Subject: Robot arms for parcel sorting centres

Hello,

We buy equipment for a group of public postal operators. We are preparing a tender for a floor-mounted six-axis industrial robot arm that lifts trays and parcels from belts into roll cages on three sides. We expect to order 800 arms a year.

Gripper and parcel weigh 20 kg together, with their centre up to 100 mm beyond the tool face and 100 mm off its axis. The tool face must reach 1,895 mm from the vertical axis. The arm must turn through at least 280°, make a loaded quarter-turn at full reach within 1.3 s, and return to a taught place within 0.5 mm. It works two shifts a day in dry, dusty halls: IP40.

Our grippers fit ISO 9409-1-63-4-M6. The plinths have four M20 anchors on a 340 mm square. The feet must stay on the 500 mm square top, though the cable entry may overhang at the rear. An arm may weigh 270 kg at most, as one fitter sets it with a hoist. The control cabinet is a separate lot on 400 V three-phase mains; tell us what it must supply.

The arm works behind a fence, to ISO 10218-1. If power fails it must hold its load. If the controls fail at full speed, the three main movements must still end within fixed limits. It must know its position after a month without mains.

Offers are compared on price and upkeep. We aim at €12,000 per arm without the cabinet. Bearings and seals should be trade sizes, and a site fitter should change any motor in half a day without re-teaching.

The maker is a foundry and machine works. Pieces longer than about 800 mm must go on its gantry, which takes only light cuts.

Regards,
Equipment purchasing

---

## What 20 kg at 1,895 mm asks of each joint

The reach is 170 mm from J1 to J2, 730 mm of upper arm, √(825² + 100²) = 831 mm to the wrist centre and 164 mm to the tool face: 1,895 mm.

With the arm level, the load puts 20 × 9.81 × 1.825 = 358 N m on J2. The links add about 650 N m, from estimated masses. An error of 0.5 mm at full reach is 0.5/1,895 rad, or 0.9 arc minutes, so ordinary planetary gearboxes are out. J1 to J3 get cycloidal reducers and the wrist gets strain-wave units.

| Joint | Needed, N m | Motor × ratio × efficiency, N m | Reducer, N m | Motor at full speed |
|---|---|---|---|---|
| J1 | 1,400, accelerating | 11.5 × 140.3 × 0.8 = 1,291 | 980, peak 2,450 | 2,570 rpm |
| J2 | about 1,010 | 11.5 × 121 × 0.8 = 1,113 | 1,078 | 2,820 rpm |
| J3 | about 370 | 5.7 × 121 × 0.8 = 552 | 412 | 2,700 rpm |
| J4 | 59 | 1.27 × 85 × 0.7 = 76 | 99 | 3,870 rpm |
| J5 | 59 | 1.27 × 100 × 0.7 = 89 | 82 | 4,000 rpm |
| J6 | 20 | 1.27 × 80 × 0.7 = 71 | 44 | 5,000 rpm |

J2 to J6 are holding torques. Full speed lies above each motor's rated speed but below its maximum, so it serves for short moves only. J1 turns about 180 kg m², estimated; reaching 110°/s in 0.25 s takes 180 × 1.92/0.25 = 1,400 N m. That is 12.5 N m at the motor, and a little more for its own rotor: above its rating of 11.5 N m, but only during the ramp, and within the reducer's peak.

## Where motors, cables and iron go

| Choice | Taken | Rejected, and why |
|---|---|---|
| J1 | Hollow reducer, motor 106 mm off the axis | Motor on the axis: the cables would have to sweep round the base |
| Upper arm | One limb beside the shoulder | Fork: the J2 motor reaches 225 mm out on the other side, so a second limb would have to pass round it |
| Wrist drives | J5 and J6 motors near their joints | Motors at the elbow with nested shafts: this saves J2 only about 24 N m and adds bevel gears, against the price aim |
| Links | Iron up to J3, aluminium beyond | All aluminium: dearer, and less than half as stiff as ductile iron in the turret and upper arm |
| End stops | Polyurethane buffers | Bare steel: 350 J over 1 mm means 2 × 350/0.001 = 700 kN |

The price also keeps the motors to three types: two of 3 kW, one of 1.5 kW and three of 400 W.

## Turning 310° with the cables inside

A 22-tooth pinion drives an 84-tooth wheel, module 2, ahead of a 36.75:1 reducer: 140.3:1 in all. Each gear's teeth are thinned by 0.1 mm. That play shrinks to 0.2/84/36.75 × 1,895 = 0.12 mm at the tool.

The harness rises through the centre to a leaning mast. Its 430 mm straight run takes the twist: 155°/0.43 m = 360° a metre, where the encoder cable bears 400. It then runs in conduit through the hollow upper arm. The arm bows outward, so that its hollow lies outboard of both hub floors and leads from pocket to pocket. At J4 the leads pass through a sleeve; at J5 they make one loop that opens and closes like a clock spring.

## Shoulder, elbow and wrist

At J2 and J3 the motor drives its reducer directly. Twelve M10 screws on a 136 mm circle hold the upper arm. J2's peak of 2,695 N m asks for 2,695/0.068 = 40 kN of friction. At about 39 kN a screw they give 12 × 39 × 0.15 = 70 kN. The reducer's spigot centres the arm, and a dowel in a radial slot clocks it without fighting the spigot.

J4 and J5 have 5M belts, 24 to 40 and 24 to 30 teeth. The J4 motor's bracket slides on two dowels, which keep the shafts parallel while the belt is tensioned. J5 turns between its reducer and a 6810 bearing. The J6 motor sits inside the wrist body, in line with the tool.

## Ending an overrun

J1 to J3 meet buffers two to three degrees beyond the controlled range. J1 brings about 350 J, including its rotor; its 30 mm buffer gives 16 mm and 64 kN. J2 brings about 570 J; its 45 mm buffer gives 25 mm and 69 kN. Screws alone would slip, so each block is sunk in a milled pocket. At J2 the wall carries, on average, 69,000/(40 × 15) = 115 MPa.

## Pieces and how they are made

| Pieces | Material | Process, and what it asks |
|---|---|---|
| Base | Cast iron | Sand-cast, milled; draft, and 3 mm of stock on most faces |
| Turret, upper arm, stop post | Ductile iron | Sand-cast, milled; tough enough for the stops |
| Elbow housing and cover, forearm, wrist body | Aluminium A356-T6 | Sand-cast, hardened at the foundry, milled |
| Centre wheel, pinion | 16MnCr5 | Turned, hobbed, case-hardened, ground |
| Output ring, stub axle, tool flange | C45 | Turned |
| Stop blocks | C45 | Milled |
| Pulleys; J1 and J5 sleeves | Aluminium 6061-T6 | Turned; belt grooves milled |
| J4 sleeve, grommet | Acetal | Turned |
| Wrist plate, conduit clamps | Aluminium 6061-T6 | Milled from plate |
| Brackets, sheet covers, washers | Mostly mild steel | Laser-cut, bent where needed |
| Wrist covers | ABS | Moulded; one shape serves both sides |
| Wrist gaskets | Nitrile | Die-cut |
| J1 and J2 buffers | TPU | Sawn from bar, too thick to injection-mould |
| J3 pads | TPU | Moulded, cored from the back |

At 800 a year sand patterns pay, where metal moulds for links this size would not. The upper arm is 105 + 730 + 78 = 913 mm long. The gantry therefore faces both hubs in one set-up with light passes, and the holes are drilled in jigs.

Motors, reducers, bearings, belts, seals and plugs are bought. The cabinet must supply six servo channels, two at 400 V 7.5 A, one at 400 V 4 A and three at 230 V 2.6 A, each with three times that for 3 s, 24 V 3.6 A for the brakes and 5 V 0.9 A for the encoders. It also holds the stop circuit.

## Building and servicing it

1. Bolt the J1 reducer to the turret, lower both onto the base, and bolt the carrier from inside the bell.
2. Fit the J1 motor, the J2 drive and the shoulder stops, then hoist on the upper arm.
3. Build the elbow aside and bolt it on; then do the same with forearm and wrist.
4. Pull in the harness, close the covers, grease and zero.

An M16 eyebolt on the turret takes the hoist, with the arm folded to bring the weight beneath it. Gauge pins at J1, J2, J3 and J5 and gauge keys at J4 and J6 restore zero after a motor change. An endless belt comes out with its motor. Two cells keep the turn counts, each through its own diode, so one can be changed while the other holds.

## Check against the brief

| Target | Verdict |
|---|---|
| 20 kg, offset centre, two shifts | Not shown at J2, which has only about 6 % in hand on estimated masses: weigh the links; if they are heavier, it needs a larger reducer. Other holding torques met on estimated masses. Duty to be tested |
| Reach 1,895 mm | Met |
| Turn 280° | Met: 310° |
| Quarter-turn in 1.3 s | 90/110 + 0.25 = 1.07 s calculated; to be tested |
| Return within 0.5 mm | To be tested |
| IP40 | Missed as drawn: a 22 mm trunk leaves the 40 mm grommet open, and 18 mm of leads the 32 mm conduit fitting, where a 1 mm wire must not enter. Both need a soft seal. Then to be tested; the wrist covers have gaskets |
| Tool face; anchors | Met: 63 mm circle, four M6; 22 mm holes on 340 mm |
| Feet within 500 mm | Met: 435 mm; the cable box overhangs at the rear |
| 270 kg | About 230 kg; to be weighed |
| 400 V mains | Met through the cabinet |
| Holds its load | Met by calculation; at J2, the tightest, the brake gives 16 × 121 = 1,936 N m against 1,010 |
| Fixed limits; ISO 10218-1 | Stops on J1 to J3; crash and conformity to be tested |
| Position kept for a month | To be tested |
| Trade sizes | Met for loose parts: 6810 and 6819 bearings, 55 × 72 × 8 seal, 325 and 460 mm HTD belts. The joints' main bearings come only with their reducers, which the buyer must agree to |
| Motor change in half a day | To be tested, with the return to taught places. The brake leaves with its motor, so J2 and J3 need a prop, which isn't in the model yet |
| €12,000; upkeep | Not costed; needs quotes and service intervals from the suppliers |

Limits, and weak spots still open:

- At full load and reach, J1's ramps may be no shorter than 0.25 s, to spare the castings.
- In a J3 overrun the worst M8 stop screw carries an estimated 31 kN of its 35 kN proof load; the block must be wider.
- The J1 stop's pocket and the blends at the foot of the turret's cheek may yield locally, so buffers, blocks and seats are inspected after any crash. Work out these stresses before release, and deepen the pocket or enlarge the blends to suit.
- The wrist joints have software limits only; what an overrun does to the leads at J4 and J5 is to be worked out.

design.py (build123d, millimetres) builds the pieces and their assembly, and ends with product, the parts list, where each made piece names the folder of its shop programs. Its other words: bodies: what moves as one, the first standing still; joins: how the copies of a body hold; joints: a tree, each at 0 in the pose drawn; couples: gears, screws, belts and cables; order: each copy with the way it comes from, and how far; show: about six seconds of the product at work; stands: false if it is held, hung or bolted down; mounted: what a wall, door or bench holds; carries: the load of its use; yearly: how many are made in a year; spec: the ratings, loads, sizes and flows of such a product; drives: what moves each axis; tools: tool points with their payload; harnesses: wires and cables with their ends, holds and runs, cut to length. Part 1 of 4:

FILE: design.py
"""Six-axis industrial robot arm: 20 kg payload, 1895 mm reach to the flange."""

import math
from functools import cache
from typing import NamedTuple

from build123d import *


# Axes
J2_X, J2_Z = 170, 495
UPPER_ARM = 730
ELBOW_RISE = 100
FOREARM = 825
WRIST = 164
TURRET_Z = 250
J3_Z = J2_Z + UPPER_ARM
J4_Z = J3_Z + ELBOW_RISE
J5_X = J2_X + FOREARM
RANGES = {"J1": [-155, 155], "J2": [-140, 65], "J3": [-75, 110], "J4": [-180, 180], "J5": [-115, 115], "J6": [-360, 360]}
OVERTRAVEL = 2  # degrees from the controller's limit to the buffer

# Foundry and fits
DRAFT = 1.5
STOCK = 3
LEAD = 0.5  # lead-in chamfer
EDGE_BREAK = 0.4  # round the machined faces of the large castings; it is cut, but not drawn
SLIP = 0.04  # off every spigot that enters an H7 bore
PRESS = 0.02  # m5 or N7, under the turning ring of a ball bearing, which also lies against a shoulder
FLOAT = 0.5  # behind its other ring, which slides: the reducer alone locates the axis
RUNNING = 0.1  # between the parts of a bought unit
CORD, GROOVE_DEPTH, GROOVE_WIDTH = 2, 1.5, 2.7  # O-rings
SEAL_LEAD, SEAL_LEAD_ANGLE = 1.2, 30  # the cone that takes in an O-ring, which stands 0.5 proud of its spigot

# Metric screws: pitch, tap drill, clearance hole, counterbore, cap head, key. Cap screws are class 12.9, button heads 10.9; all go in with thread locker
# M8 heads on cast aluminium lie on hard washers and are tightened to 25 N m: 18 kN, 185 MPa at most on the seat
PITCH = {3: 0.5, 4: 0.7, 5: 0.8, 6: 1, 8: 1.25, 10: 1.5, 12: 1.75, 16: 2}
TAP_DRILL = {3: 2.5, 4: 3.3, 5: 4.2, 6: 5, 8: 6.8, 10: 8.5, 12: 10.2, 16: 14}
CLEARANCE = {3: 3.4, 4: 4.5, 5: 5.5, 6: 6.6, 8: 9, 10: 11, 12: 13.5}
COUNTERBORE = {4: 8.5, 5: 10, 6: 11, 8: 15, 10: 18, 12: 22}
CAP_HEAD = {3: 5.5, 4: 7, 5: 8.5, 6: 10, 8: 13, 10: 16, 12: 18}
CAP_KEY = {3: 2.5, 4: 3, 5: 4, 6: 5, 8: 6, 10: 8, 12: 10}
BUTTON_HEAD = {3: 5.7, 4: 7.6, 5: 9.5, 6: 10.5, 8: 14}
BUTTON_KEY = {3: 2, 4: 2.5, 5: 3, 6: 4, 8: 5}
DOWEL_D, WRIST_DOWEL_D = 8, 5
DOWEL_LENGTH = {DOWEL_D: 20, WRIST_DOWEL_D: 10}
DOWEL_FLOAT = 1  # each way, along the slot of a dowel that only clocks its piece
WASHER, WASHER_BORE, HARD_WASHER_D = 1.6, 8.4, 15  # M8
SLOT_WASHER, SLOT_WASHER_BORE, SLOT_WASHER_D = 1, 5.3, 10  # M5, over the slots of the J5 motor plate
ZERO_PIN_D, ZERO_PIN_DEPTH, ZERO_NOTCH = 8, 12, 6  # the pin (J1 to J3) and the key (J4, J6) that line up two links for mastering


class Reducer(NamedTuple):
    """A bought reducer. z = 0 is the face of its flange that sits on the housing; the spigot lies below it."""

    flange_d: float
    flange: float
    pcd: float
    count: int
    screw: int
    spigot_d: float
    spigot: float
    nose_d: float
    nose: float
    out_d: float
    out: float
    out_pcd: float
    out_count: int
    out_screw: int


class Motor(NamedTuple):
    """A bought servo motor. z = 0 is its flange face, the shaft points to +z and the sockets to +x."""

    size: float
    flange: float
    spigot_d: float
    spigot: float
    pcd: float
    screw: int
    shaft_d: float
    shaft: float
    shoulder: float
    key: float
    end_screw: int
    length: float
    brake: float
    encoder: float


J1 = Reducer(246, 58, 230, 16, 8, 199, 10, 199, 66, 170, 74, 136, 8, 12)
J2 = Reducer(244, 20, 226, 16, 8, 208, 22, 198, 52, 165, 62, 136, 12, 10)
J3 = Reducer(190, 20, 175, 16, 8, 160, 18, 148, 42, 122, 52, 96, 8, 10)
J4 = Reducer(142, 22, 132, 12, 5, 115, 12, 120, 26, 110, 46, 98, 12, 5)
J5 = Reducer(107, 10, 96, 8, 5, 86, 22, 67, 13, 63, -27, 42, 8, 8)
J6 = Reducer(93, 10, 82, 8, 5, 56, 8, 72, 38, 50, 43, 27, 6, 6)
MAIN_MOTOR = Motor(130, 12, 110, 6, 145, 8, 22, 55, 8, 6, 6, 225, 30, 70)
ELBOW_MOTOR = MAIN_MOTOR._replace(length=182, encoder=55)
WRIST_MOTOR = Motor(60, 8, 50, 3, 70, 4, 14, 30, 4, 5, 5, 108, 18, 14)

X, Y, Z = Vector(1, 0, 0), Vector(0, 1, 0), Vector(0, 0, 1)


# ---------------------------------------------------------------- Sketches and features
# An outline is a list of circles (u, v, r), anticlockwise, joined by their tangents. r < 0 is hollow, r = 0 a corner.


def seat(out, x=0, y=0, z=0):
    """The plane of a face that looks along out."""
    return Plane((x, y, z), x_dir=Y if out.X else X, z_dir=out)


def turn(points, angle):
    c, s = math.cos(math.radians(angle)), math.sin(math.radians(angle))
    return [(u * c - v * s, u * s + v * c, *rest) for u, v, *rest in points]


def shift(points, du, dv=0):
    return [(u + du, v + dv, *rest) for u, v, *rest in points]


def flip(points):
    """The same outline or pattern, seen from the other side."""
    return [(u, -v, *rest) for u, v, *rest in reversed(points)]


def grown(outline, by):
    return [(u, v, r + by) for u, v, r in outline]


def ring(pcd, count, phase=0.5):
    """A bolt circle; phase is the first hole's angle in pitches."""
    return [turn([(pcd / 2, 0)], 360 * (k + phase) / count)[0] for k in range(count)]


def grid(du, dv):
    return [(du / 2, -dv / 2), (du / 2, dv / 2), (-du / 2, dv / 2), (-du / 2, -dv / 2)]


def rect(u0, u1, v0, v1, r=0):
    return [(u1 - r, v0 + r, r), (u1 - r, v1 - r, r), (u0 + r, v1 - r, r), (u0 + r, v0 + r, r)]


def square(du, dv, r=0):
    return rect(-du / 2, du / 2, -dv / 2, dv / 2, r)


def disc(d):
    return [(0, 0, d / 2)]


def rounds(points, d):
    return [[(u, v, d / 2)] for u, v in points]


def slot(point, d, du=0, dv=0):
    return [(point[0] - du, point[1] - dv, d / 2), (point[0] + du, point[1] + dv, d / 2)]


def arcs(outline):
    """For each circle of an outline: where its arc starts, its middle, its end and its radius."""
    normals = [math.atan2(b[1] - a[1], b[0] - a[0]) - math.acos((a[2] - b[2]) / math.dist(a[:2], b[:2])) for a, b in zip(outline, outline[1:] + outline[:1])]
    found = []
    for (u, v, r), a, b in zip(outline, normals[-1:] + normals, normals):
        swept = (b - a) % math.tau if r > 0 else -((a - b) % math.tau)
        found.append((*[(u + r * math.cos(t), v + r * math.sin(t)) for t in (a, a + swept / 2, b)], r))
    return found


def sketch(plane, outline):
    with BuildSketch(plane) as drawn:
        if len(outline) == 1:
            with Locations(outline[0][:2]):
                Circle(outline[0][2])
        else:
            corners = arcs(outline)
            with BuildLine():
                for (start, middle, end, r), following in zip(corners, corners[1:] + corners[:1]):
                    if math.dist(start, end) > 1e-6:
                        ThreePointArc(start, middle, end)
                    Line(end, following[0])
            make_face()
    return drawn.sketch


def prism(axis, outline, start, end, draft=0, edge=0, mode=Mode.ADD):
    """Extrudes an outline along X (drawn in y, z), Y (x, z) or Z (x, y). It narrows by draft; edge rounds its far end."""

    def level(at):
        return Plane.XZ.offset(-at) if axis == Y else seat(axis).offset(at)

    with BuildPart() as feature:
        if draft:
            taper = abs(end - start) * math.tan(math.radians(draft))
            loft([sketch(level(start), outline), sketch(level(end), grown(outline, -taper))], ruled=True)
        else:
            extrude(sketch(level(start), outline), end - start, dir=axis)
        if edge:
            fillet(feature.edges().filter_by_position(Axis((0, 0, 0), axis), end - 0.01, end + 0.01), edge)
    add(feature.part, mode=mode)


def parted(axis, outline, low, high, parting=0, edges=(0, 0), draft=DRAFT, mode=Mode.ADD):
    """A prism with draft to both sides of the parting."""
    with BuildPart() as feature:
        prism(axis, outline, parting, low, draft, edges[0])
        prism(axis, outline, parting, high, draft, edges[1])
    add(feature.part, mode=mode)


def blend(radius):
    """Fillets the edges where the last feature meets the part."""
    fillet(edges(Select.NEW), radius)


def turned(profile, plane=Plane.XY, mode=Mode.ADD):
    """Revolves points (r, z) about the plane's normal. A third number is the radius of the arc that leads to the point."""
    with BuildPart() as feature:
        with BuildSketch(Plane.XZ):
            with BuildLine():
                for a, b in zip(profile, profile[1:] + profile[:1]):
                    if len(b) == 3:
                        RadiusArc(a[:2], b[:2], b[2])
                    else:
                        Line(a[:2], b)
            make_face()
        revolve(axis=Axis.Z)
    add(plane.location * feature.part, mode=mode)


def stepped(outside, inside=None):
    """A turned profile from z, diameter, z, diameter, ..., z along its outside and its bore."""

    def side(sizes):
        return [(d / 2, z) for z0, d, z1 in zip(sizes[::2], sizes[1::2], sizes[2::2]) for z in (z0, z1)]

    return side(outside) + side(inside or [outside[0], 0, outside[-1]])[::-1]


def broken(profile, by=LEAD):
    """A turned profile with a chamfer on every outer corner."""
    points = []
    for a, b, c in zip(profile[-1:] + profile, profile, profile[1:] + profile[:1]):
        if (b[0] - a[0]) * (c[1] - b[1]) > (b[1] - a[1]) * (c[0] - b[0]) and b[0]:
            points += [tuple(p + (q - p) * by / math.dist(b, to) for p, q in zip(b, to)) for to in (a, c)]
        else:
            points.append(b)
    return points


class Facing(NamedTuple):
    """An open machined face; hole is the diameter in its middle that holds no metal."""

    name: str
    plane: Plane
    outline: list
    stock: float = STOCK
    hole: float = 0

    def waste(self):
        with BuildPart() as waste:
            extrude(sketch(self.plane, self.outline), self.stock + 1, dir=self.plane.z_dir)
        return [waste.part]


class Pocket(NamedTuple):
    name: str
    plane: Plane
    outline: list
    depth: float
    through: bool = False

    def waste(self):
        with BuildPart() as waste:
            extrude(sketch(self.plane, self.outline), self.depth, dir=-self.plane.z_dir)
        return [waste.part]


class Boss(NamedTuple):
    """What is left standing when the face is milled down all round it, as far out as margin."""

    name: str
    plane: Plane
    outline: list
    depth: float
    margin: float

    def waste(self):
        with BuildPart() as waste:
            extrude(sketch(self.plane, grown(self.outline, self.margin)), self.depth, dir=-self.plane.z_dir)
            extrude(sketch(self.plane, self.outline), self.depth, dir=-self.plane.z_dir, mode=Mode.SUBTRACT)
        return [waste.part]


class Bore(NamedTuple):
    """A bore on the plane's origin; one that fits is H7 and has a lead-in. cored: its diameter before machining; sealed: an O-ring is pushed into it."""

    name: str
    plane: Plane
    d: float
    depth: float
    cored: float = 0
    fits: bool = True
    sealed: bool = False

    @property
    def lead(self):
        """The lead-in's width, and its angle to the axis."""
        return (SEAL_LEAD, SEAL_LEAD_ANGLE) if self.sealed else (LEAD, 45)

    def waste(self):
        r, (width, angle) = self.d / 2, self.lead
        mouth = [(r, -width / math.tan(math.radians(angle))), (r + width, 0)] if self.fits else [(r, 0)]
        with BuildPart() as waste:
            turned([(0, -self.depth), (r, -self.depth), *mouth, (0, 0)], self.plane)
        return [waste.part]


class Groove(NamedTuple):
    """A groove in a face, round the plane's origin, as a rule for an O-ring; d is its outer diameter."""

    name: str
    plane: Plane
    d: float
    width: float = GROOVE_WIDTH
    depth: float = GROOVE_DEPTH

    def waste(self):
        with BuildPart() as waste:
            turned(stepped([-self.depth, self.d, 0], [-self.depth, self.d - 2 * self.width, 0]), self.plane)
        return [waste.part]


class Holes(NamedTuple):
    """A pattern that is drilled, tapped or reamed below the plane, or counterbored ("spot") down to it."""

    name: str
    plane: Plane
    points: list
    kind: str
    d: float
    depth: float
    blind: bool = False
    unreamed: float = 1.5

    @property
    def drill(self):
        return TAP_DRILL[self.d] if self.kind == "tap" else self.d - 0.2 * (self.kind == "ream")

    @property
    def drilled(self):
        """Depth of the drill's full diameter."""
        return self.depth + self.blind * (2.5 * PITCH[self.d] if self.kind == "tap" else self.unreamed * (self.kind == "ream"))

    def places(self, lift=0):
        return [self.plane.location * Pos(u, v, lift) for u, v in self.points]

    def threads(self):
        return [{"male": False, "d": self.d, "pitch": PITCH[self.d], "from": list(a.position), "to": list(b.position)} for a, b in zip(self.places(), self.places(-self.depth))]

    def waste(self):
        r, end = self.d / 2, self.depth if self.kind == "spot" else -self.depth
        profile = [(0, 0), (r, 0), (r, end)]
        if self.drilled > self.depth:
            profile += [(self.drill / 2, end), (self.drill / 2, -self.drilled)]
        with BuildPart() as waste:
            turned([*profile, (0, -self.drilled - 0.3 * self.drill if self.blind else end)])
        return [place * waste.part for place in self.places()]


def tapped(name, plane, points, d, depth, blind=True):
    return Holes(name, plane, points, "tap", d, depth, blind)


def clear(name, plane, points, screw, depth):
    return Holes(name, plane, points, "drill", CLEARANCE[screw], depth)


def spot(name, plane, points, screw, height):
    return Holes(name, plane, points, "spot", COUNTERBORE[screw], height)


def dowel_holes(plane, points, d=DOWEL_D, through=0):
    return Holes("dowel holes", plane, points, "ream", d, through or DOWEL_LENGTH[d] / 2 + 1, not through)


def dowel_hole(plane, pcd, d=DOWEL_D, through=0):
    return dowel_holes(plane, [(pcd / 2, 0)], d, through)


def dowel_slot(plane, pcd, d=DOWEL_D):
    """Where a spigot or another dowel places a piece, this dowel only clocks it, between the flanks of a radial slot."""
    return Pocket("dowel slot", Plane(plane.location * Pos(pcd / 2, 0)), slot((0, 0), d + SLIP, DOWEL_FLOAT), DOWEL_LENGTH[d] / 2 + 1)


def zero_holes(plane, points, through=0):
    return Holes("mastering holes", plane, points, "ream", ZERO_PIN_D, through or ZERO_PIN_DEPTH, not through)


def zero_notch(plane, floor, depth):
    """A notch in a rim for the gauge key; its floor lies at v = floor."""
    return Pocket("zero notch", plane, slot((0, floor + math.copysign(8, floor)), ZERO_NOTCH, 0, 8 - ZERO_NOTCH / 2), depth)


def grease_port(plane, point, length, blind=False):
    """The seat of a plug, the passage behind it and its thread."""
    return [spot("grease port seat", plane, [point], PLUG_THREAD, 3), Holes("grease passage", plane, [point], "drill", TAP_DRILL[PLUG_THREAD], length, blind),
            tapped("grease port", plane, [point], PLUG_THREAD, PLUG_LENGTH + 3)]


def machine(*features):
    """Cuts faces, pockets, bores and holes from the part that is being built."""
    if features:
        add([solid for feature in features for solid in feature.waste()], mode=Mode.SUBTRACT)


def case_ring(unit):
    return ring(unit.pcd, unit.count)


def out_ring(unit):
    return ring(unit.out_pcd, unit.out_count)


def motor_ring(motor):
    return ring(motor.pcd, 4)


# ---------------------------------------------------------------- Sizes that the links share
CONDUIT_D, CONDUIT_BORE = 37.5, 28
GLAND_D, GLAND_FLANGE, GLAND_PCD, GLAND_NUT, GLAND_LENGTH = 78, 5, 68, 50, 36
BRIDGE_PITCH, BRIDGE_WIDTH, BRIDGE_SHEET = 88, 14, 2
# The buffers are polyurethane, 95 Shore A. An overrun at full speed, load and reach, with the rotor and gravity, brings
#   J1 350 J: 16 mm of the 25 that the screws leave, 64 kN;  J2 570 J: 25 mm of 40, 69 kN;  J3 140 J: 13 mm of 20, 31 kN
BUFFER_BAR, J1_BUFFER, J2_BUFFER, J2_STROKE = 40, 30, 45, 25  # plain lengths of bar, and with their blocks as large as that energy asks
BUFFER_SCREWS = ring(22, 2, 0)
PAD_LENGTH, PAD_WIDTH, PAD_THICK, PAD_FLOOR, PAD_PITCH, PAD_WELL = 34, 30, 25, 3, 18, 8.5
PAD_SCREWS = [(0, -PAD_PITCH / 2), (0, PAD_PITCH / 2)]
PAD_CORES, PAD_CORE_D, PAD_SKIN = [*grid(19, 22), *ring(19, 2, 0), (0, 0)], 4.8, 4  # blind from the back
STOP_CORNER = 5.5
STOP_SUNK, J3_STOP_SUNK, STOP_PLAY = 15, 6, 0.1  # each stop block sits in a milled pocket, whose wall takes the blow with about 120 MPa
LUG_ANGLE = 8  # the flanks of the shoulder's stop lug are radial, so far to each side
PLUG_THREAD, PLUG_LENGTH = 10, 8  # grease goes in on one side of each cycloidal reducer and out on the other
LARGE_SEAL_D, SMALL_SEAL_D, MOTOR_SEAL_D = 116, 80, 122  # O-rings on the faces of the carriers and the large motors

# ---------------------------------------------------------------- Base: origin on the floor, on J1
BASE_TOP, BASE_PARTING, PLATE_TOP, FOOT_TOP = 180, 8, 22, 30
NECK_R, SKIRT_R, BELL_ARC, BELL_WALL, ROOF_Z = 125, 183, 220, 12, 156
FOOT_PITCH, ANCHOR_D = 340, 22
FOOT = rect(204, 274, -50, 50, 28)
BOX_END, BOX_HALF, BOX_TOP, BOX_WALL = -275, 86, 143, 13
BOX_MIDDLE, BOX_SCREWS, CONNECTOR_Z = 75, grid(150, 113), 84
HATCH_X, HATCH_Y, HATCH_Z = -222, -82, 82
HATCH, HATCH_WINDOW, HATCH_SHEET = square(98, 76, 6), square(76, 56, 8), 4
POST_Z, POST_BACK, POST_FRONT, POST_HALF, POST_FOOT, POST_TOP = 146, -202, -134, 68, 22, 98
POST_X, POST_SPIGOT_D, POST_SPIGOT, POST_ROOF = (POST_BACK + POST_FRONT) / 2, 50, 10, 34  # the post is spigoted into a thick part of the box's roof
BOX_ROOM, BOX_THROAT = [rect(BOX_WALL - BOX_HALF, BOX_HALF - BOX_WALL, BASE_PARTING + 11, top, 12) for top in (BOX_TOP - 11, POST_Z - POST_ROOF)]
EARTH_BAR_AT, EARTH_BAR_PITCH = (-245, 25, 36), 70  # on two bosses of the box's floor, its screws toward the mouth
BASE_BRIDGE_X, BASE_BRIDGE_Z = -112, 88
BASE_BORE, DRAIN_R, DRAIN_Z = 60, 48, 166
BASE_COVER_D, BASE_COVER_SHEET = 366, 2
CARRIER_Z = TURRET_Z - J1.out

BASE_SOLE = [Facing("foot", seat(-Z), turn(grown(FOOT, 1), 45 + 90 * k)) for k in range(4)]
BASE_CROWN = Facing("top", seat(Z, z=BASE_TOP), disc(2 * NECK_R + 4), hole=BASE_BORE)
BASE_RECESS = Bore("J1 carrier seat", BASE_CROWN.plane, J1.out_d, BASE_TOP - CARRIER_Z, BASE_BORE)
BASE_BOLTS = clear("J1 carrier screws", seat(Z, z=CARRIER_Z), out_ring(J1), J1.out_screw, CARRIER_Z - ROOF_Z)
BASE_SPOTS = spot("J1 carrier screw seats", seat(-Z, z=ROOF_Z + 2), out_ring(J1), J1.out_screw, 2)
BASE_DOWEL = dowel_slot(BASE_BOLTS.plane, J1.out_pcd)
BASE_SEALS = [Groove("O-ring groove", BASE_BOLTS.plane, d) for d in (LARGE_SEAL_D, SMALL_SEAL_D)]
BASE_GALLERY = Groove("grease gallery", BASE_BOLTS.plane, 2 * DRAIN_R + 9, 9, 3)
BASE_SUMP = Holes("grease sump", BASE_BOLTS.plane, [(0, DRAIN_R)], "drill", 8, CARRIER_Z - DRAIN_Z, True)
J1_OUTLET = grease_port(seat(Y, 0, NECK_R - 2, DRAIN_Z), (0, 0), NECK_R - DRAIN_R + 2, True)
ANCHOR_SPOTS = Holes("anchor seats", seat(Z, z=FOOT_TOP - 2), grid(FOOT_PITCH, FOOT_PITCH), "spot", 40, 2)
ANCHORS = Holes("M20 anchors", seat(-Z), ANCHOR_SPOTS.points, "drill", ANCHOR_D, FOOT_TOP)
FLOOR_DOWELS = Holes("floor dowels", seat(-Z), grid(FOOT_PITCH + 38, FOOT_PITCH - 54)[::2], "ream", 10, FOOT_TOP)
POST_SOLE = rect(POST_BACK, POST_FRONT, -POST_HALF, POST_HALF, 6)
POST_PAD = Facing("stop post pad", seat(Z, z=POST_Z), grown(POST_SOLE, 2))
POST_SEAT = Bore("stop post seat", seat(Z, POST_X, 0, POST_Z), POST_SPIGOT_D, POST_SPIGOT + 0.5)
POST_SCREWS = shift(grid(23, 108), -159)
POST_THREADS = tapped("stop post screws", POST_PAD.plane, POST_SCREWS, 12, 23)
POST_PAD_DOWEL = dowel_holes(POST_PAD.plane, [(-191, 45)])  # it clocks the post
EARTH_BAR_SPOTS = Holes("earth bar seats", seat(-X, *EARTH_BAR_AT), ring(EARTH_BAR_PITCH, 2, 0), "spot", 18, 2)
EARTH_BAR_THREADS = tapped("earth bar screws", EARTH_BAR_SPOTS.plane, EARTH_BAR_SPOTS.points, 4, 9)
BOX_FACE = Facing("box end", seat(-X, BOX_END), flip(rect(-BOX_HALF - 1, BOX_HALF + 1, BASE_PARTING - 1, BOX_TOP + 1)), 6)
BOX_THREADS = tapped("connector plate screws", seat(-X, BOX_END, 0, BOX_MIDDLE), BOX_SCREWS, 5, 10)
HATCH_SEAT = Pocket("battery cover seat", seat(-Y, HATCH_X, HATCH_Y - 4, HATCH_Z), grown(HATCH, 1), 4)
HATCH_HOLE = Pocket("battery window", seat(-Y, HATCH_X, HATCH_Y, HATCH_Z), HATCH_WINDOW, 16, True)
HATCH_SCREWS = turn(grid(86, 64), 180)
HATCH_THREADS = [tapped("battery cover screws", HATCH_HOLE.plane, HATCH_SCREWS[:3], 4, 9, False), tapped("battery cover screw in the roof", HATCH_HOLE.plane, HATCH_SCREWS[3:], 4, 9)]
BASE_BRIDGE_SPOTS = Holes("cable bridge seats", seat(-Z, BASE_BRIDGE_X, 0, BASE_BRIDGE_Z), ring(BRIDGE_PITCH, 2), "spot", 22, 2)
BASE_BRIDGE_THREADS = tapped("cable bridge screws", BASE_BRIDGE_SPOTS.plane, BASE_BRIDGE_SPOTS.points, 5, 10)
BASE_COVER_THREADS = tapped("cover screws", seat(-Z, z=BASE_PARTING), ring(BASE_COVER_D - 16, 6), 5, 8)


@cache
def base_blank():
    with BuildPart() as blank:
        turned([(0, BASE_PARTING), (SKIRT_R, BASE_PARTING), (SKIRT_R, PLATE_TOP - 1), (NECK_R + 0.5, 162, BELL_ARC), (NECK_R, BASE_TOP + STOCK), (0, BASE_TOP + STOCK)])
        quarter = [(688, 0, -500), *turn([(228, -22, 26), (228, 22, 26)], 45)]
        prism(Z, [c for k in range(4) for c in turn(quarter, 90 * k)], BASE_PARTING, PLATE_TOP, 3, 3)
        blend(3)
        for k in range(4):
            parted(Z, turn(FOOT, 45 + 90 * k), -STOCK, FOOT_TOP, BASE_PARTING, (0, 3))
        prism(Z, rect(BOX_END - BOX_FACE.stock, -70, -BOX_HALF, BOX_HALF, 9), BASE_PARTING, BOX_TOP, 1.2, 5)
        blend(3)
        prism(Z, grown(POST_SOLE, 1), BOX_TOP - 1, POST_Z + STOCK, 3)
    return blank.part


def box_room():
    with BuildPart() as room:
        prism(X, BOX_ROOM, BOX_END - 10, POST_BACK - 4, edge=8)
        prism(X, BOX_THROAT, BOX_END - 10, -60)
    return room.part


@cache
def base_room():
    with BuildPart() as room:
        mouth = SKIRT_R - BELL_WALL - 4
        turned([(0, 0), (mouth, 0), (mouth, PLATE_TOP - 2), (NECK_R - BELL_WALL + 1, ROOF_Z - 8, BELL_ARC + BELL_WALL), (NECK_R - BELL_WALL - 7, ROOF_Z, -8.5),
                (BASE_BORE / 2, ROOF_Z), (BASE_BORE / 2, BASE_TOP + 10), (0, BASE_TOP + 10)])
        add(box_room())
        for place in EARTH_BAR_SPOTS.places(EARTH_BAR_SPOTS.depth):
            x, y, z = place.position
            prism(X, [(y, z, 7), (y, BASE_PARTING, 8)], x, x + 20, mode=Mode.SUBTRACT)
        for u, v in BASE_BRIDGE_SPOTS.points:
            prism(Z, [(BASE_BRIDGE_X + u, v, 9)], BASE_BRIDGE_Z - BASE_BRIDGE_SPOTS.depth, ROOF_Z + 1, -2, mode=Mode.SUBTRACT)
    return room.part


def make_base():
    with BuildPart() as base:
        add(base_blank())
        add(base_room(), mode=Mode.SUBTRACT)
        machine(*BASE_SOLE, ANCHORS, FLOOR_DOWELS, BASE_SPOTS, BASE_BRIDGE_SPOTS, BASE_BRIDGE_THREADS, BASE_COVER_THREADS)
        machine(BASE_CROWN, BASE_RECESS, BASE_BOLTS, BASE_DOWEL, ANCHOR_SPOTS, POST_PAD, POST_SEAT, POST_THREADS, POST_PAD_DOWEL)
        machine(*BASE_SEALS, BASE_GALLERY, BASE_SUMP, *J1_OUTLET)
        machine(BOX_FACE, BOX_THREADS, EARTH_BAR_SPOTS, EARTH_BAR_THREADS, HATCH_SEAT, HATCH_HOLE, *HATCH_THREADS)
    return base.part


# The stop post stands on the box; its wedge meets the striker's buffers squarely. Origin on J1, at its sole.
# The spigot takes the blow (130 MPa on its seat), the M12 screws only the tipping (35 kN, of 82 proof load)
ZERO_PIN_X = -184
POST_FACE = Facing("spigot end", seat(-Z, z=-POST_SPIGOT), grown(POST_SOLE, 1))
POST_BOSS = Boss("spigot and sole", seat(-Z, POST_X, 0, -POST_SPIGOT), disc(POST_SPIGOT_D - STOP_PLAY), POST_SPIGOT, 52)
POST_HOLES = clear("screws", seat(-Z), POST_SCREWS, POST_THREADS.d, POST_FOOT)
POST_SPOTS = spot("screw seats", seat(Z, z=POST_FOOT - 2), POST_SCREWS, POST_THREADS.d, 4)
POST_DOWEL = dowel_holes(seat(-Z), flip(POST_PAD_DOWEL.points))
POST_ZERO = zero_holes(seat(Z, z=POST_TOP), [(ZERO_PIN_X, 0)])


@cache
def stop_post_blank():
    with BuildPart() as blank:
        prism(Z, POST_SOLE, -POST_SPIGOT - STOCK, POST_FOOT, 1.1, 2)
        wing = [(POST_BACK + 8, 8 - POST_HALF, 5), (POST_BACK + 14, 8 - POST_HALF, 5), (POST_BACK + 24, -28, -5)]
        prism(Z, [*wing, (POST_FRONT - 11, 0, 8), *flip(wing)], POST_FOOT - 2, POST_TOP, 1.2, 2)
        blend(2)
    return blank.part


def make_stop_post():
    with BuildPart() as post:
        add(stop_post_blank())
        machine(POST_FACE, POST_BOSS, POST_HOLES, POST_DOWEL, POST_SPOTS, POST_ZERO)
    return post.part


# ---------------------------------------------------------------- Turret: origin on J1, at its sole
DRUM_R, DRUM_TOP, BRIM_R, BRIM, DECK_Z, DECK_HALF = 136, 80, 148, 13, 88, 67
CHAMBER_R, CHAMBER_FLOOR, CHAMBER_ROOF = 120, 23, 66
SHOULDER_Z = J2_Z - TURRET_Z
CHEEK_R, CHEEK_FRONT, CHEEK_BACK, TURRET_PARTING = 136, -56, -12, -20
HEEL_BLEND, ROOT_BLEND = 16, 10  # where the cheek meets the deck, and where cheek and cradle meet the drum
GEAR_MODULE, WHEEL_TEETH, PINION_TEETH, BACKLASH = 2, 84, 22, 0.1
J1_MOTOR_Y = GEAR_MODULE * (WHEEL_TEETH + PINION_TEETH) / 2
WHEEL_HUB_D, WHEEL_BEARING_D, WHEEL_BEARING_WIDTH, WHEEL_BEARING_Z = 95, 120, 13, 59  # 6819
SLEEVE_D, SLEEVE_BORE, SLEEVE_PCD, SLEEVE_FLANGE_D, SLEEVE_FLANGE = 55, 46, 68, 79, 5
BRACKET_X, BRACKET_Y, BRACKET_TOE, BRACKET_HALF, LOWER_GLAND_Z = -10, -78, -112, 43, 130
BRACKET_SHEET = 4
MAST_X, MAST_Y, MAST_Z, MAST_HALF, MAST_TOE, MAST_HEIGHT = -41, 12, 90, 20, 28, 205
MAST_LEAN = 7  # it brings the trunk's tie over J1
FIN, FIN_FRONT, FIN_BACK = [(-7, 128, 5), (7, 128, 5), (0, 165, 5)], CHEEK_FRONT + 1, TURRET_PARTING + 3
EYE_X, EYE_Y, EYE_Z, EYE_HALF = 137, -24, 406, 19  # so high that the eyebolt's 63 mm ring turns 6 mm clear of the fin
EYE_BOSS = [(3 - EYE_HALF, 0, 3), (3 - EYE_HALF, -49, 3), (24, -49, 3), (24, -14, 3), (EYE_HALF - 3, 0, 3)]  # it runs into the fin's flank
STRIKER_X, STRIKER_LENGTH, STRIKER_TONGUE, STRIKER_HEIGHT, STRIKER_LUG = 147, 76, 36, 48, 30
STRIKER, STRIKER_SCREWS = square(BUFFER_BAR, STRIKER_LENGTH, STOP_CORNER), ring(56, 2)
J2_STOP_R, J2_STOP_LENGTH, J2_STOP_HEIGHT = 145, 50, 48
J2_STOP = rect(0, J2_STOP_LENGTH, -BUFFER_BAR / 2, BUFFER_BAR / 2, STOP_CORNER)
J2_STOP_SCREWS = shift(ring(24, 2, 0), J2_STOP_LENGTH / 2)  # an overrun pulls the front M12 with 54 kN, of 82 proof load
# Where the two shoulder stops stand on the cheek: square to the lug's flank at the end of the buffer's stroke; and the side that strikes
J2_STOPS = [(limit - side * (OVERTRAVEL + LUG_ANGLE + math.degrees(math.atan(J2_STROKE / (J2_STOP_R - BUFFER_BAR / 2)))), side) for limit, side in zip(RANGES["J2"], (1, -1))]


def at_stop(points, angle, side):
    """Points of a shoulder stop, on the cheek."""
    return turn(shift(turn(points, 90 - 90 * side), side * (J2_BUFFER - J2_STROKE), J2_STOP_R), angle)


FRONT_LOBE, REAR_LOBE = [at_stop([(J2_STOP_LENGTH - 6, 0, 29), (6, 0, 29)][::side], angle, side) for angle, side in J2_STOPS]
CHEEK = [*FRONT_LOBE, (0, 0, CHEEK_R), *REAR_LOBE]

TURRET_SOLE = Facing("sole", seat(-Z), flip(rect(-208, 176, -152, 226)), 6)
TURRET_SPIGOT = Bore("J1 case seat", seat(-Z), J1.spigot_d, J1.spigot + 1, J1.spigot_d - 2 * STOCK, sealed=True)
TURRET_THREADS = tapped("J1 case screws", seat(-Z), case_ring(J1), J1.screw, 14)
STRIKER_SEAT = Pocket("striker seat", seat(-Z, STRIKER_X), grown(STRIKER, STOP_PLAY), STOP_SUNK)
STRIKER_THREADS = tapped("striker screws", STRIKER_SEAT.plane.offset(-STOP_SUNK), STRIKER_SCREWS, 10, STRIKER_LUG - STOP_SUNK, False)
TURRET_ZERO = zero_holes(seat(-Z), flip([(ZERO_PIN_X, 0), (0, 208)]), BRIM + 3)
BRACKET_DECK = Facing("conduit bracket pad", seat(Z, z=DECK_Z), rect(-DECK_HALF - 5, DECK_HALF + 5, BRACKET_TOE - 4, BRACKET_Y + 2), 5)
MOTOR_DECK = Facing("J1 motor pad", seat(Z, 0, J1_MOTOR_Y, DECK_Z), square(2 * DECK_HALF + 10, 2 * DECK_HALF + 2), 5)
WHEEL_BEARING_SEAT = Bore("wheel bearing seat", seat(-Z, z=WHEEL_BEARING_Z), WHEEL_BEARING_D, WHEEL_BEARING_WIDTH + FLOAT, WHEEL_BEARING_D - 2 * STOCK)
SLEEVE_PAD = Bore("sleeve pad", WHEEL_BEARING_SEAT.plane.offset(-WHEEL_BEARING_WIDTH), WHEEL_BEARING_D - 8, 2, SLEEVE_D - 2 * STOCK, False)
SLEEVE_SEAT = Bore("sleeve seat", SLEEVE_PAD.plane.offset(-SLEEVE_PAD.depth), SLEEVE_D, 20, SLEEVE_PAD.cored)
SLEEVE_SEAL = Bore("O-ring seat", SLEEVE_SEAT.plane, SLEEVE_D + 2 * GROOVE_DEPTH, GROOVE_WIDTH, SLEEVE_D, False)
J1_MOTOR_SEAT = Bore("J1 motor seat", MOTOR_DECK.plane, MAIN_MOTOR.spigot_d, MAIN_MOTOR.spigot + 1)
J1_MOTOR_SEAL = Groove("O-ring groove", MOTOR_DECK.plane, MOTOR_SEAL_D)
PINION_WAY = Bore("pinion way", J1_MOTOR_SEAT.plane.offset(-J1_MOTOR_SEAT.depth), 54, 16, fits=False)
J1_MOTOR_THREADS = tapped("J1 motor screws", J1_MOTOR_SEAT.plane, motor_ring(MAIN_MOTOR), 8, 15)
SLEEVE_THREADS = tapped("sleeve screws", SLEEVE_SEAT.plane, ring(SLEEVE_PCD, 4), 4, 9)
BRACKET_THREADS = tapped("conduit bracket screws", BRACKET_DECK.plane, shift(ring(68, 2, 0), BRACKET_X, BRACKET_TOE + 10), 6, 11)
MAST_SEAT = Pocket("cable mast seat", seat(Z, MAST_X, MAST_Y, MAST_Z + 5), rect(-MAST_TOE - 14, BRACKET_SHEET + 4, -MAST_HALF - 3, MAST_HALF + 14, 7.5), 5)
MAST_THREADS = tapped("cable mast screws", MAST_SEAT.plane.offset(-MAST_SEAT.depth), shift(ring(22, 2), 9 - MAST_TOE), 6, 10)
# An M16 eyebolt (DIN 580) goes in here for hoisting; with J2 at -8 and J3 at -75 it stands above the centre of mass, and the sling rises behind the elbow
EYE_FACE = Facing("eyebolt boss", seat(Z, EYE_X, EYE_Y, EYE_Z), square(44, 44))
EYE_THREAD = tapped("eyebolt", EYE_FACE.plane, [(0, 0)], 16, 28)
J1_INLET = grease_port(seat(Z, z=DRUM_TOP - 1), (-96, 24), DRUM_TOP - CHAMBER_ROOF)
CHEEK_FACE = Facing("cheek", seat(-Y, J2_X, CHEEK_FRONT, SHOULDER_Z), [*CHEEK, (-98, -128, -20)])
J2_SPIGOT = Bore("J2 case seat", CHEEK_FACE.plane, J2.spigot_d, J2.spigot + 4, MAIN_MOTOR.spigot_d - 2 * STOCK, sealed=True)
J2_THREADS = tapped("J2 case screws", CHEEK_FACE.plane, case_ring(J2), J2.screw, 18)
J2_STOP_SEATS = [Pocket("stop seat", CHEEK_FACE.plane, at_stop(grown(J2_STOP, STOP_PLAY), *stop), STOP_SUNK) for stop in J2_STOPS]
J2_STOP_THREADS = tapped("stop screws", CHEEK_FACE.plane.offset(-STOP_SUNK), [point for stop in J2_STOPS for point in at_stop(J2_STOP_SCREWS, *stop)], 12, 19)
FIN_ZERO = zero_holes(seat(-Y, J2_X, FIN_FRONT, SHOULDER_Z), [(0, J2_STOP_R)], FIN_BACK - FIN_FRONT)  # a pin through the fin into the arm's lug masters J2
J2_MOTOR_FACE = Facing("J2 motor pad", seat(Y, J2_X, 0, SHOULDER_Z), square(138, 138, 12))
J2_MOTOR_SEAT = Bore("J2 motor seat", J2_MOTOR_FACE.plane, MAIN_MOTOR.spigot_d, -CHEEK_FRONT - J2_SPIGOT.depth + 1, J2_SPIGOT.cored)
J2_MOTOR_SEAL = Groove("O-ring groove", J2_MOTOR_FACE.plane, MOTOR_SEAL_D)
J2_MOTOR_THREADS = tapped("J2 motor screws", J2_MOTOR_FACE.plane, motor_ring(MAIN_MOTOR), 8, 15)
J2_INLET = grease_port(seat(Y, J2_X, CHEEK_BACK - 2, SHOULDER_Z), (0, -88), 17)


def gable(low, high, parting, reach=250):
    """A section in y, z whose top falls and whose bottom rises away from the parting by the draft."""
    fall = reach * math.tan(math.radians(1.1))
    return [(parting - reach, low + fall, 0), (parting, low, 0), (parting + reach, low + fall, 0),
            (parting + reach, high - fall, 0), (parting, high, 0), (parting - reach, high - fall, 0)]


def drum():
    """Widest and highest at the parting."""
    with BuildPart() as body:
        prism(Z, [(0, 0, DRUM_R), (DRUM_R - 59.4, TURRET_PARTING, 60)], 4, DRUM_TOP + 5)
        prism(X, gable(-10, DRUM_TOP + 2, TURRET_PARTING), -210, 210, mode=Mode.INTERSECT)
        fillet([edge for edge in body.edges() if edge.center().Z > DRUM_TOP - 5 and not (edge.geom_type == GeomType.LINE and edge.length > DRUM_R)], 6)
    return body.part


def striker_lug():
    """A swelling of the brim round the striker's pocket."""
    front = STRIKER_X + BUFFER_BAR / 2 + 5
    side = [(front - 18, STRIKER_LENGTH / 2 - 2, 18), (96, 70, 8)]
    with BuildPart() as lug:
        prism(Z, [*flip(side), (front - 28.8, TURRET_PARTING, 30), *side], -10, STRIKER_LUG + 0.5, edge=6)
        prism(X, gable(-TURRET_SOLE.stock, STRIKER_LUG, TURRET_PARTING), 0, 210, mode=Mode.INTERSECT)
    return lug.part


def rooted(feature, base, radius, sides=(Keep.TOP, Keep.BOTTOM)):
    """Adds a feature of the turret, blended into its base in each half of the pattern."""
    parting, halves = seat(Y, y=TURRET_PARTING), []
    for side in sides:
        with BuildPart() as half:
            add(base.split(parting, side))
            add(feature.split(parting, side))
            blend(radius)
        halves.append(half.part)
    add(halves[0].fuse(halves[1], tol=0.02) if len(halves) > 1 else halves[0])


@cache
def turret_blank():
    at = TURRET_PARTING
    with BuildPart() as deck:
        parted(Y, rect(-DECK_HALF - 4, DECK_HALF + 4, CHAMBER_ROOF - 8, DECK_Z + 6, 7), BRACKET_TOE - 1, J1_MOTOR_Y + DECK_HALF, at, draft=1.1)
    with BuildPart() as cheek:
        parted(Y, [(56, 70, 8), *shift(CHEEK, J2_X, SHOULDER_Z), (8, 116, -40)], CHEEK_FRONT + 2, CHEEK_BACK, at, (4, 5))
    with BuildPart() as cradle:
        prism(Y, [(100, 76, 8), (204, 117, 38), (281, 181, 8), (196, 125, -29)], at, 42, DRAFT, 4)
    with BuildPart() as blank:
        # Brim, with a mastering tab at the rear and one on the motors' side
        prism(Z, disc(2 * BRIM_R), -10, 20)
        prism(Z, [(-194, -62, 8), (-100, -66, 8), (-100, 66, 8), (-193, 62, 8), (-204, at, 0)], -10, 20)
        prism(Z, [(24, 120, 8), (10, 212, 12), (-10, 212, 12), (-24, 120, 8)], -10, 20)
        prism(X, gable(-TURRET_SOLE.stock, BRIM + 3, at), -210, 210, mode=Mode.INTERSECT)
        # Drum, with the bay of the pinion
        add(drum())
        blend(5)
        prism(Y, rect(-46, 46, 6, DRUM_TOP - 4, 14), 100, J1_MOTOR_Y + 44, 2, 10)
        add(deck.part)
        # Pad on the brim, rib at the rear, and the lug of the striker
        prism(Y, rect(22, 76, 8, 28, 6), -95, -139, 2, 3)
        parted(Y, [(-152, 9, 5), (-125, 9, 5), (-125, 66, 5), (-134, 66, 5)], -32, 32, at, (3, 3))
        add(striker_lug())
        # Cheek on its neck, with the raised seat of the reducer and the stops, and the pad of the motor
        rooted(cheek.part, drum(), ROOT_BLEND)
        rooted(cheek.part, deck.part, HEEL_BLEND)
        prism(Y, shift(grown(CHEEK_FACE.outline, -6), J2_X, SHOULDER_Z), CHEEK_FRONT + 4, CHEEK_FRONT - STOCK, 3)
        prism(Y, shift(grown(J2_MOTOR_FACE.outline, -1), J2_X, SHOULDER_Z), CHEEK_BACK - 1, STOCK, 3)
        blend(4)
        # Cradle under the motor, the fin of the mastering hole and the boss of the eyebolt
        rooted(cradle.part, drum(), ROOT_BLEND, [Keep.TOP])
        parted(Y, shift(FIN, J2_X, SHOULDER_Z), FIN_FRONT, FIN_BACK, at)
        parted(Y, shift(EYE_BOSS, EYE_X, EYE_Z), EYE_Y - EYE_HALF, EYE_Y + EYE_HALF, at)
        # The J2 bores are cast in
        parted(Y, [(J2_X, SHOULDER_Z, J2_SPIGOT.cored / 2)], CHEEK_FRONT, STOCK + 1, at, mode=Mode.SUBTRACT, draft=-DRAFT)
        prism(Y, [(J2_X, SHOULDER_Z, J2.spigot_d / 2 - STOCK - 1)], CHEEK_FRONT + J2_SPIGOT.depth - STOCK, CHEEK_FRONT - STOCK - 1, -2, mode=Mode.SUBTRACT)
    return blank.part


@cache
def turret_room():
    with BuildPart() as room:
        mouth, boss, neck = TURRET_SPIGOT.cored / 2, WHEEL_BEARING_SEAT.cored / 2, SLEEVE_SEAT.cored / 2
        turned([(0, -12), (mouth, -12), (mouth, CHAMBER_FLOOR), (CHAMBER_R - 8, CHAMBER_FLOOR), (CHAMBER_R, CHAMBER_FLOOR + 8, -8), (CHAMBER_R, CHAMBER_ROOF - 8),
                (CHAMBER_R - 8, CHAMBER_ROOF, -8), (boss + 30, CHAMBER_ROOF), (boss + 24, WHEEL_BEARING_Z), (boss, WHEEL_BEARING_Z), (boss, CHAMBER_ROOF + 4),
                (neck, CHAMBER_ROOF + 4), (neck, DECK_Z + 10), (0, DECK_Z + 10)])
        prism(Z, [(0, J1_MOTOR_Y, 31)], CHAMBER_FLOOR, CHAMBER_ROOF)
    return room.part


def make_turret():
    with BuildPart() as turret:
        add(turret_blank())
        add(turret_room(), mode=Mode.SUBTRACT)
        machine(TURRET_SOLE, TURRET_SPIGOT, TURRET_THREADS, STRIKER_SEAT, STRIKER_THREADS, TURRET_ZERO, WHEEL_BEARING_SEAT, SLEEVE_PAD, SLEEVE_SEAT, SLEEVE_SEAL, SLEEVE_THREADS)
        machine(BRACKET_DECK, MOTOR_DECK, J1_MOTOR_SEAT, J1_MOTOR_SEAL, PINION_WAY, J1_MOTOR_THREADS, BRACKET_THREADS, MAST_SEAT, MAST_THREADS, EYE_FACE, EYE_THREAD, *J1_INLET)
        machine(CHEEK_FACE, J2_SPIGOT, J2_THREADS, *J2_STOP_SEATS, J2_STOP_THREADS, FIN_ZERO)
        machine(J2_MOTOR_FACE, J2_MOTOR_SEAT, J2_MOTOR_SEAL, J2_MOTOR_THREADS, *J2_INLET)
    return turret.part


# ---------------------------------------------------------------- Upper arm: origin on J2, in the robot's middle plane
SHOULDER_R, TOP_R, WAIST, WAIST_Z, FLANK_ARC = 105, 78, 73, 480, 1800
HUB_Y, HUB_LEDGE, HUB_FLOOR, HUB_WALL, ARM_WALL = -115, -121, -138, 11, 9
# Rows: z, y of the outer and the inner face, and half the width of each before its bevel
ARM_ROWS = [(-110, -150, -60, 104, 100), (-15, -186, -96, 106, 96), (40, -209, -120, 100, 90), (105, -235, -140, 83, 84), (170, -247, -153, 75, 77),
            (255, -254, -163, 68, 66), (400, -253, -168, 60, 56), (530, -241, -163, 58, 55), (605, -231, -156, 58, 57), (650, -218, -149, 60, 60),
            (700, -192, -133, 70, 66), (750, -172, -110, 78, 70), (812, -154, -75, 78, 72)]
CROWN, BEVEL = 4, 22
HOLLOW_Z = 70  # the hollow of the arm starts where it has risen clear of the shoulder hub's floor
LUG_ROOT = 76  # half its width
CLAMP_Y, CLAMP_ZS, CLAMP_PITCH, CLAMP_THICK = -205.5, (104, 642), 76, 14
MOUNT_PADS = [(156, -252), (578, -243)]  # z and y of the four-lobed pads for tool hoses
MOUNT_SCREWS = grid(60, 32)
MOUNT_BLENDS = [(27, 0, -5), (0, 27, -15), (-27, 0, -5), (0, -27, -15)]
MOUNT = [circle for point, hollow in zip(MOUNT_SCREWS, MOUNT_BLENDS) for circle in ((*point, 8), hollow)]
J3_STOP_X, J3_STOP_R, J3_STOP_HALF, J3_STOP_LENGTH, J3_STOP_HEIGHT = -11, 118, 13, 38, 43
J3_STOP, J3_STOP_SCREWS = square(2 * J3_STOP_HALF, J3_STOP_LENGTH, STOP_CORNER), [(0, -10), (0, 10)]
J3_ZERO, EAR_Y, EAR_THICK, EAR_HALF = (121, 12), HUB_Y - 2, 20, 11  # a pin through an ear of the arm into the elbow's front lug masters J3

HUBS = [(0, SHOULDER_R, J2), (UPPER_ARM, TOP_R, J3)]
HUB_FACES = [Facing("hub", seat(Y, 0, HUB_Y, z), disc(2 * r - 2), STOCK + 1) for z, r, _ in HUBS]
HUB_SEATS = [Bore("carrier seat", seat(Y, 0, HUB_Y, z), unit.out_d, 3) for z, _, unit in HUBS]
HUB_HOLES = [clear("carrier screws", seat(Y, 0, HUB_Y - 3, z), out_ring(unit), unit.out_screw, HUB_Y - 3 - HUB_FLOOR) for z, _, unit in HUBS]
HUB_DOWELS = [dowel_slot(seat(Y, 0, HUB_Y - 3, z), unit.out_pcd) for z, _, unit in HUBS]
HUB_SPOTS = [spot("carrier screw seats", seat(-Y, 0, HUB_FLOOR + 2, z), out_ring(unit), unit.out_screw, 2) for z, _, unit in HUBS]

HUB_SEALS = [Groove("O-ring groove", holes.plane, d) for holes, d in zip(HUB_HOLES, (LARGE_SEAL_D, SMALL_SEAL_D))]
J2_OUTLET, J3_OUTLET = [grease_port(spots.plane, (0, z), holes.depth) for spots, holes, z in zip(HUB_SPOTS, HUB_HOLES, (-22, 22))]
ARM_EARTH_SPOT = Holes("earth seat", HUB_SPOTS[1].plane, [(0, -12)], "spot", 44, 2)
ARM_EARTH = tapped("earth screw", ARM_EARTH_SPOT.plane, [(0, 2)], 5, 10)
LUG_FACE = Facing("lug", seat(Y, 0, CHEEK_FRONT - 4, J2_STOP_R), square(BUFFER_BAR + 12, BUFFER_BAR + 6))
ARM_ZEROS = [zero_holes(LUG_FACE.plane, [(0, 0)])._replace(unreamed=0), zero_holes(seat(Y, 0, EAR_Y, UPPER_ARM), flip([J3_ZERO]), EAR_THICK)]
J3_STOP_FACE = Facing("stop pad", seat(Y, J3_STOP_X, HUB_Y, UPPER_ARM - J3_STOP_R), square(52, 52))
J3_STOP_SEAT = Pocket("stop seat", J3_STOP_FACE.plane, grown(J3_STOP, STOP_PLAY), J3_STOP_SUNK)
J3_STOP_THREADS = tapped("stop screws", J3_STOP_FACE.plane.offset(-J3_STOP_SUNK), J3_STOP_SCREWS, 8, 18)
CLAMP_SPOTS = [spot("clamp screw seats", seat(-Y, 0, y, z), ring(CLAMP_PITCH, 2, 0), 8, 11) for z, y in zip(CLAMP_ZS, (-228, -217))]
CLAMP_HOLES = [clear("clamp screws", s.plane, s.points, 8, CLAMP_Y - s.plane.origin.Y) for s in CLAMP_SPOTS]
MOUNT_FACES = [Facing("mounting pad", seat(-Y, 0, y, z), square(82, 54), 4) for z, y in MOUNT_PADS]
MOUNT_THREADS = [tapped("mounting holes", face.plane, MOUNT_SCREWS, 6, 8) for face in MOUNT_FACES]
# Two blanked holes for a hose clip on the front rim of each hub
RIM_SPOT_D = 18  # their seats run out across the rim
RIM_SPOTS = [Holes("rim screw seat", seat(-Y, x, y, z), [(0, 0)], "spot", RIM_SPOT_D, 8) for x, y, z in ((98, -179, -18), (90, -171, -42), (68, -166, 756), (72, -170.5, 732))]
RIM_THREADS = [tapped("rim screw", s.plane, s.points, 5, 8) for s in RIM_SPOTS]


def arm_section(z, outer, inner, face, back, bevel=BEVEL):
    """Eight-sided, with crowned faces."""
    with BuildSketch(Plane.XY.offset(z)) as section:
        with BuildLine():
            for side in (1, -1):
                Spline((0, outer), (side * face / 2, outer + 0.35 * CROWN), (side * face, outer + CROWN))
                Polyline((side * face, outer + CROWN), (side * (face + bevel), outer + CROWN + bevel), (side * (back + bevel), inner - 2 - bevel), (side * back, inner - 2), (0, inner))
        make_face()
    return section.sketch


def shoulder_lug():
    """It strikes the shoulder stops; its root spreads right behind the buffer, where an overrun bends it with 170 MPa."""
    low, high = J2_STOP_R - BUFFER_BAR / 2, J2_STOP_R + BUFFER_BAR / 2
    flank = (low - 1) * math.tan(math.radians(LUG_ANGLE))
    side = [(LUG_ROOT, -170, 2), (LUG_ROOT, -150, 2), (flank + 35, -97, -35), (flank - 2, -50, 2)]
    with BuildPart() as lug:
        parted(X, rect(-162, LUG_FACE.plane.origin.Y + STOCK, low, high, 3), -LUG_ROOT - 10, LUG_ROOT + 10)
        prism(Z, side + flip(turn(side, 180)), low - 1, high + 1, -LUG_ANGLE, mode=Mode.INTERSECT)
    return lug.part


@cache
def upper_arm_blank():
    with BuildPart() as blank:
        loft([arm_section(*row) for row in ARM_ROWS])
        flanks = [(0, 0, SHOULDER_R), (WAIST + FLANK_ARC, WAIST_Z, -FLANK_ARC), (0, UPPER_ARM, TOP_R), (-WAIST - FLANK_ARC, WAIST_Z, -FLANK_ARC)]
        prism(Y, flanks, -280, HUB_LEDGE, mode=Mode.INTERSECT)
        for z, r, _ in HUBS:
            turned(stepped([-32, 2 * r - 4, STOCK + 2]), seat(Y, 0, HUB_Y, z))
        parted(X, rect(-300, HUB_Y + STOCK + 1, -200, 900, 5), -120, 120, draft=1.1, mode=Mode.INTERSECT)
        turned(stepped([-38, 2 * TOP_R - 6, -30]), seat(Y, 0, HUB_Y, UPPER_ARM))
        # Lug for the shoulder stops, pad for the elbow stop, and the nose with the ear of the elbow's mastering hole
        add(shoulder_lug())
        parted(X, shift(rect(-162, HUB_Y + STOCK, -24, 24, 3), 0, UPPER_ARM - J3_STOP_R), J3_STOP_X - 24, J3_STOP_X + 24)
        prism(X, shift([(-136, -14, 5), (-104, -10, 5), (-104, 10, 5), (-136, 14, 5)], 0, UPPER_ARM), TOP_R + 1, TOP_R + 16, 3, 3)
        prism(X, shift(rect(-142, -123, -20, 20, 5), 0, UPPER_ARM), TOP_R - 8, TOP_R + 4, 3)
        prism(X, shift(rect(EAR_Y - EAR_THICK, EAR_Y, -EAR_HALF, EAR_HALF, 6), 0, UPPER_ARM + J3_ZERO[1]), TOP_R - 9, J3_ZERO[0] + EAR_HALF, 1.2, 4)
        for z, y in MOUNT_PADS:
            prism(Y, shift(MOUNT, 0, z), y + 15, y - 2)
    return blank.part


@cache
def upper_arm_room():
    with BuildPart() as room:
        loft([arm_section(z, outer + ARM_WALL, inner - ARM_WALL, min(face, 70) - 8, min(back, 70) - 8, 13) for z, outer, inner, face, back in ARM_ROWS[2:-2]])
        prism(Z, square(300, 700), HOLLOW_Z, UPPER_ARM - 45, mode=Mode.INTERSECT)
        for z in CLAMP_ZS:
            prism(Y, rect(-90, 90, z - 9, z + 9), -260, CLAMP_Y, mode=Mode.SUBTRACT)
        for z, r, _ in HUBS:
            for side in (1, -1):
                prism(Y, shift(rect(-20, 20, -r + 12, r - 12), side * 69, z), -260, -110, mode=Mode.SUBTRACT)
            inside = r - HUB_WALL
            turned([(0, 0), (inside - 6, 0), (inside, 6, -6), (inside, 125), (0, 125)], seat(-Y, 0, HUB_FLOOR, z))
    return room.part


def make_upper_arm():
    with BuildPart() as arm:
        add(upper_arm_blank())
        add(upper_arm_room(), mode=Mode.SUBTRACT)
        machine(*HUB_FACES, *HUB_SEATS, *HUB_HOLES, *HUB_DOWELS, *HUB_SEALS, LUG_FACE, *ARM_ZEROS, J3_STOP_FACE, J3_STOP_SEAT, J3_STOP_THREADS)
        machine(*J2_OUTLET, *J3_OUTLET, ARM_EARTH_SPOT, ARM_EARTH)
        machine(*HUB_SPOTS, *CLAMP_SPOTS, *CLAMP_HOLES, *MOUNT_FACES, *MOUNT_THREADS, *RIM_SPOTS, *RIM_THREADS)
    return arm.part


# ---------------------------------------------------------------- Elbow: origin on J3, in the robot's middle plane
ELBOW_NEAR, ELBOW_FAR, ELBOW_REAR, ELBOW_FRONT, ELBOW_TOP = -66, 76, -14, 190, 234
BARREL_R, ELBOW_WALL, J4_BOSS_R, J4_SEAT_X, J3_MOTOR_Y = 99, 7, 84, 214, -22
UPPER_GLAND = (29, 171)
BELT_PITCH, BELT_WIDTH, BELT_BACK, BELT_LINE = 5, 10, 1.7, 0.57  # HTD 5M
MOTOR_TEETH, J4_TEETH, J5_TEETH = 24, 40, 30
J4_CENTRES, J5_CENTRES = 81.5, 162.5  # for belts of 325 and 460
J4_MOTOR_X, J4_MOTOR_Z, J4_FOOT_Y = 142, ELBOW_RISE + J4_CENTRES, -42
# The motor's bracket slides on two dowels, which keep its shaft parallel to J4 within 0.07 degrees while the belt is tensioned
J4_GUIDES, GUIDE_PLAY = [(J4_MOTOR_X - 28.5, z) for z in (128, 172)], 0.05
J4_FOOT_SCREWS = shift(ring(23, 2, 0), J4_GUIDES[0][0], 130)
J3_MOTOR_TURN = 15  # its plugs point into the wide corner of the cover
PLUG_BRACKET_AT, PLUG_BRACKET_SCREWS = (23, -44, 114), [(14, 0), (28, 0)]
ELBOW_BRIDGE = (81, -10, 96)
J3_LUG_LENGTH, J3_LUG_THICK, J3_LUG_TIP = 36, 32, -110
# The angle at which the elbow stop stands at each end of the travel, and the side of it that the lug meets
J3_LUGS = [(-90 - RANGES["J3"][0] + OVERTRAVEL, 1), (-90 - RANGES["J3"][1] - OVERTRAVEL, -1)]
REAR_COVER_X, REAR_COVER_Z, REAR_COVER_SIZE, REAR_COVER_SHEET = -18, 169, (120, 78), 2
VALVE_X, VALVE_PITCH = 88, 70
ELBOW_SIDE = [(0, 0, BARREL_R), (104, -64, -20), (ELBOW_FRONT - 18, 14, 18), (ELBOW_FRONT - 18, ELBOW_TOP - 18, 18),
              (ELBOW_REAR + 34, ELBOW_TOP - 34, 34), (ELBOW_REAR - 14, 112, -14)]
J3_PAD, J3_PAD_BLEND = [(0, 0, BARREL_R - 2), (130, -23, 0), (108, -16, -12)], 6  # the motor's pad runs out into the sloping wall in a round web
ELBOW_WINDOW = [(0, 0, 86), (104, -64, -34), (ELBOW_FRONT - 28, 22, 12), (ELBOW_FRONT - 28, 178, 12), (ELBOW_REAR + 27, 178, 12), (ELBOW_REAR - 14, 112, -29)]
ELBOW_LID = [(0, 0, 96), (104, -64, -23), (ELBOW_FRONT - 18, 14, 14), (ELBOW_FRONT - 18, 190, 14), (ELBOW_REAR + 17, 190, 14), (ELBOW_REAR - 14, 112, -17)]
FLUTED_SCREWS = [(60, -68), (0, -91), (-91, 0)]  # they stand in flutes of the cover
LID_SCREWS = [*FLUTED_SCREWS, (134, -18), (178, 14), (181, 100), (176, 195), (88, 197), (0, 195)]

ELBOW_FACE = Facing("J3 case face", seat(-Y, y=ELBOW_NEAR), disc(2 * BARREL_R - 2), hole=100)
J3_SPIGOT = Bore("J3 case seat", ELBOW_FACE.plane, J3.spigot_d, J3.spigot + 2, ELBOW_MOTOR.spigot_d - 2 * STOCK, sealed=True)
J3_THREADS = tapped("J3 case screws", ELBOW_FACE.plane, case_ring(J3), J3.screw, 18)
J3_WEB = J3_MOTOR_Y - ELBOW_NEAR - J3_SPIGOT.depth
J3_MOTOR_THREADS = tapped("J3 motor screws", seat(Y, y=J3_MOTOR_Y), turn(motor_ring(ELBOW_MOTOR), -J3_MOTOR_TURN), 8, 15)  # blind: grease lies behind them
J3_INLET = grease_port(seat(-X, 3 - BARREL_R, J3_MOTOR_Y - 14), (0, 0), BARREL_R - ELBOW_MOTOR.spigot_d / 2)
REAR_FACE = Facing("rear cover face", seat(-X, REAR_COVER_X, 0, REAR_COVER_Z), grown(square(*REAR_COVER_SIZE, 1), 1))
REAR_WINDOW = Pocket("plug window", REAR_FACE.plane, square(88, 54, 11), 13, True)
REAR_THREADS = tapped("rear cover screws", REAR_FACE.plane, grid(102, 64), 4, 13, False)
GLAND_FACE = Facing("gland pad", seat(-Y, UPPER_GLAND[0], ELBOW_NEAR - 1, UPPER_GLAND[1]), disc(GLAND_D + 16))
GLAND_WAY = Bore("cable way", GLAND_FACE.plane, CONDUIT_D, 12, fits=False)
GLAND_THREADS = tapped("gland screws", GLAND_FACE.plane, ring(GLAND_PCD, 4, 0), 4, 12)
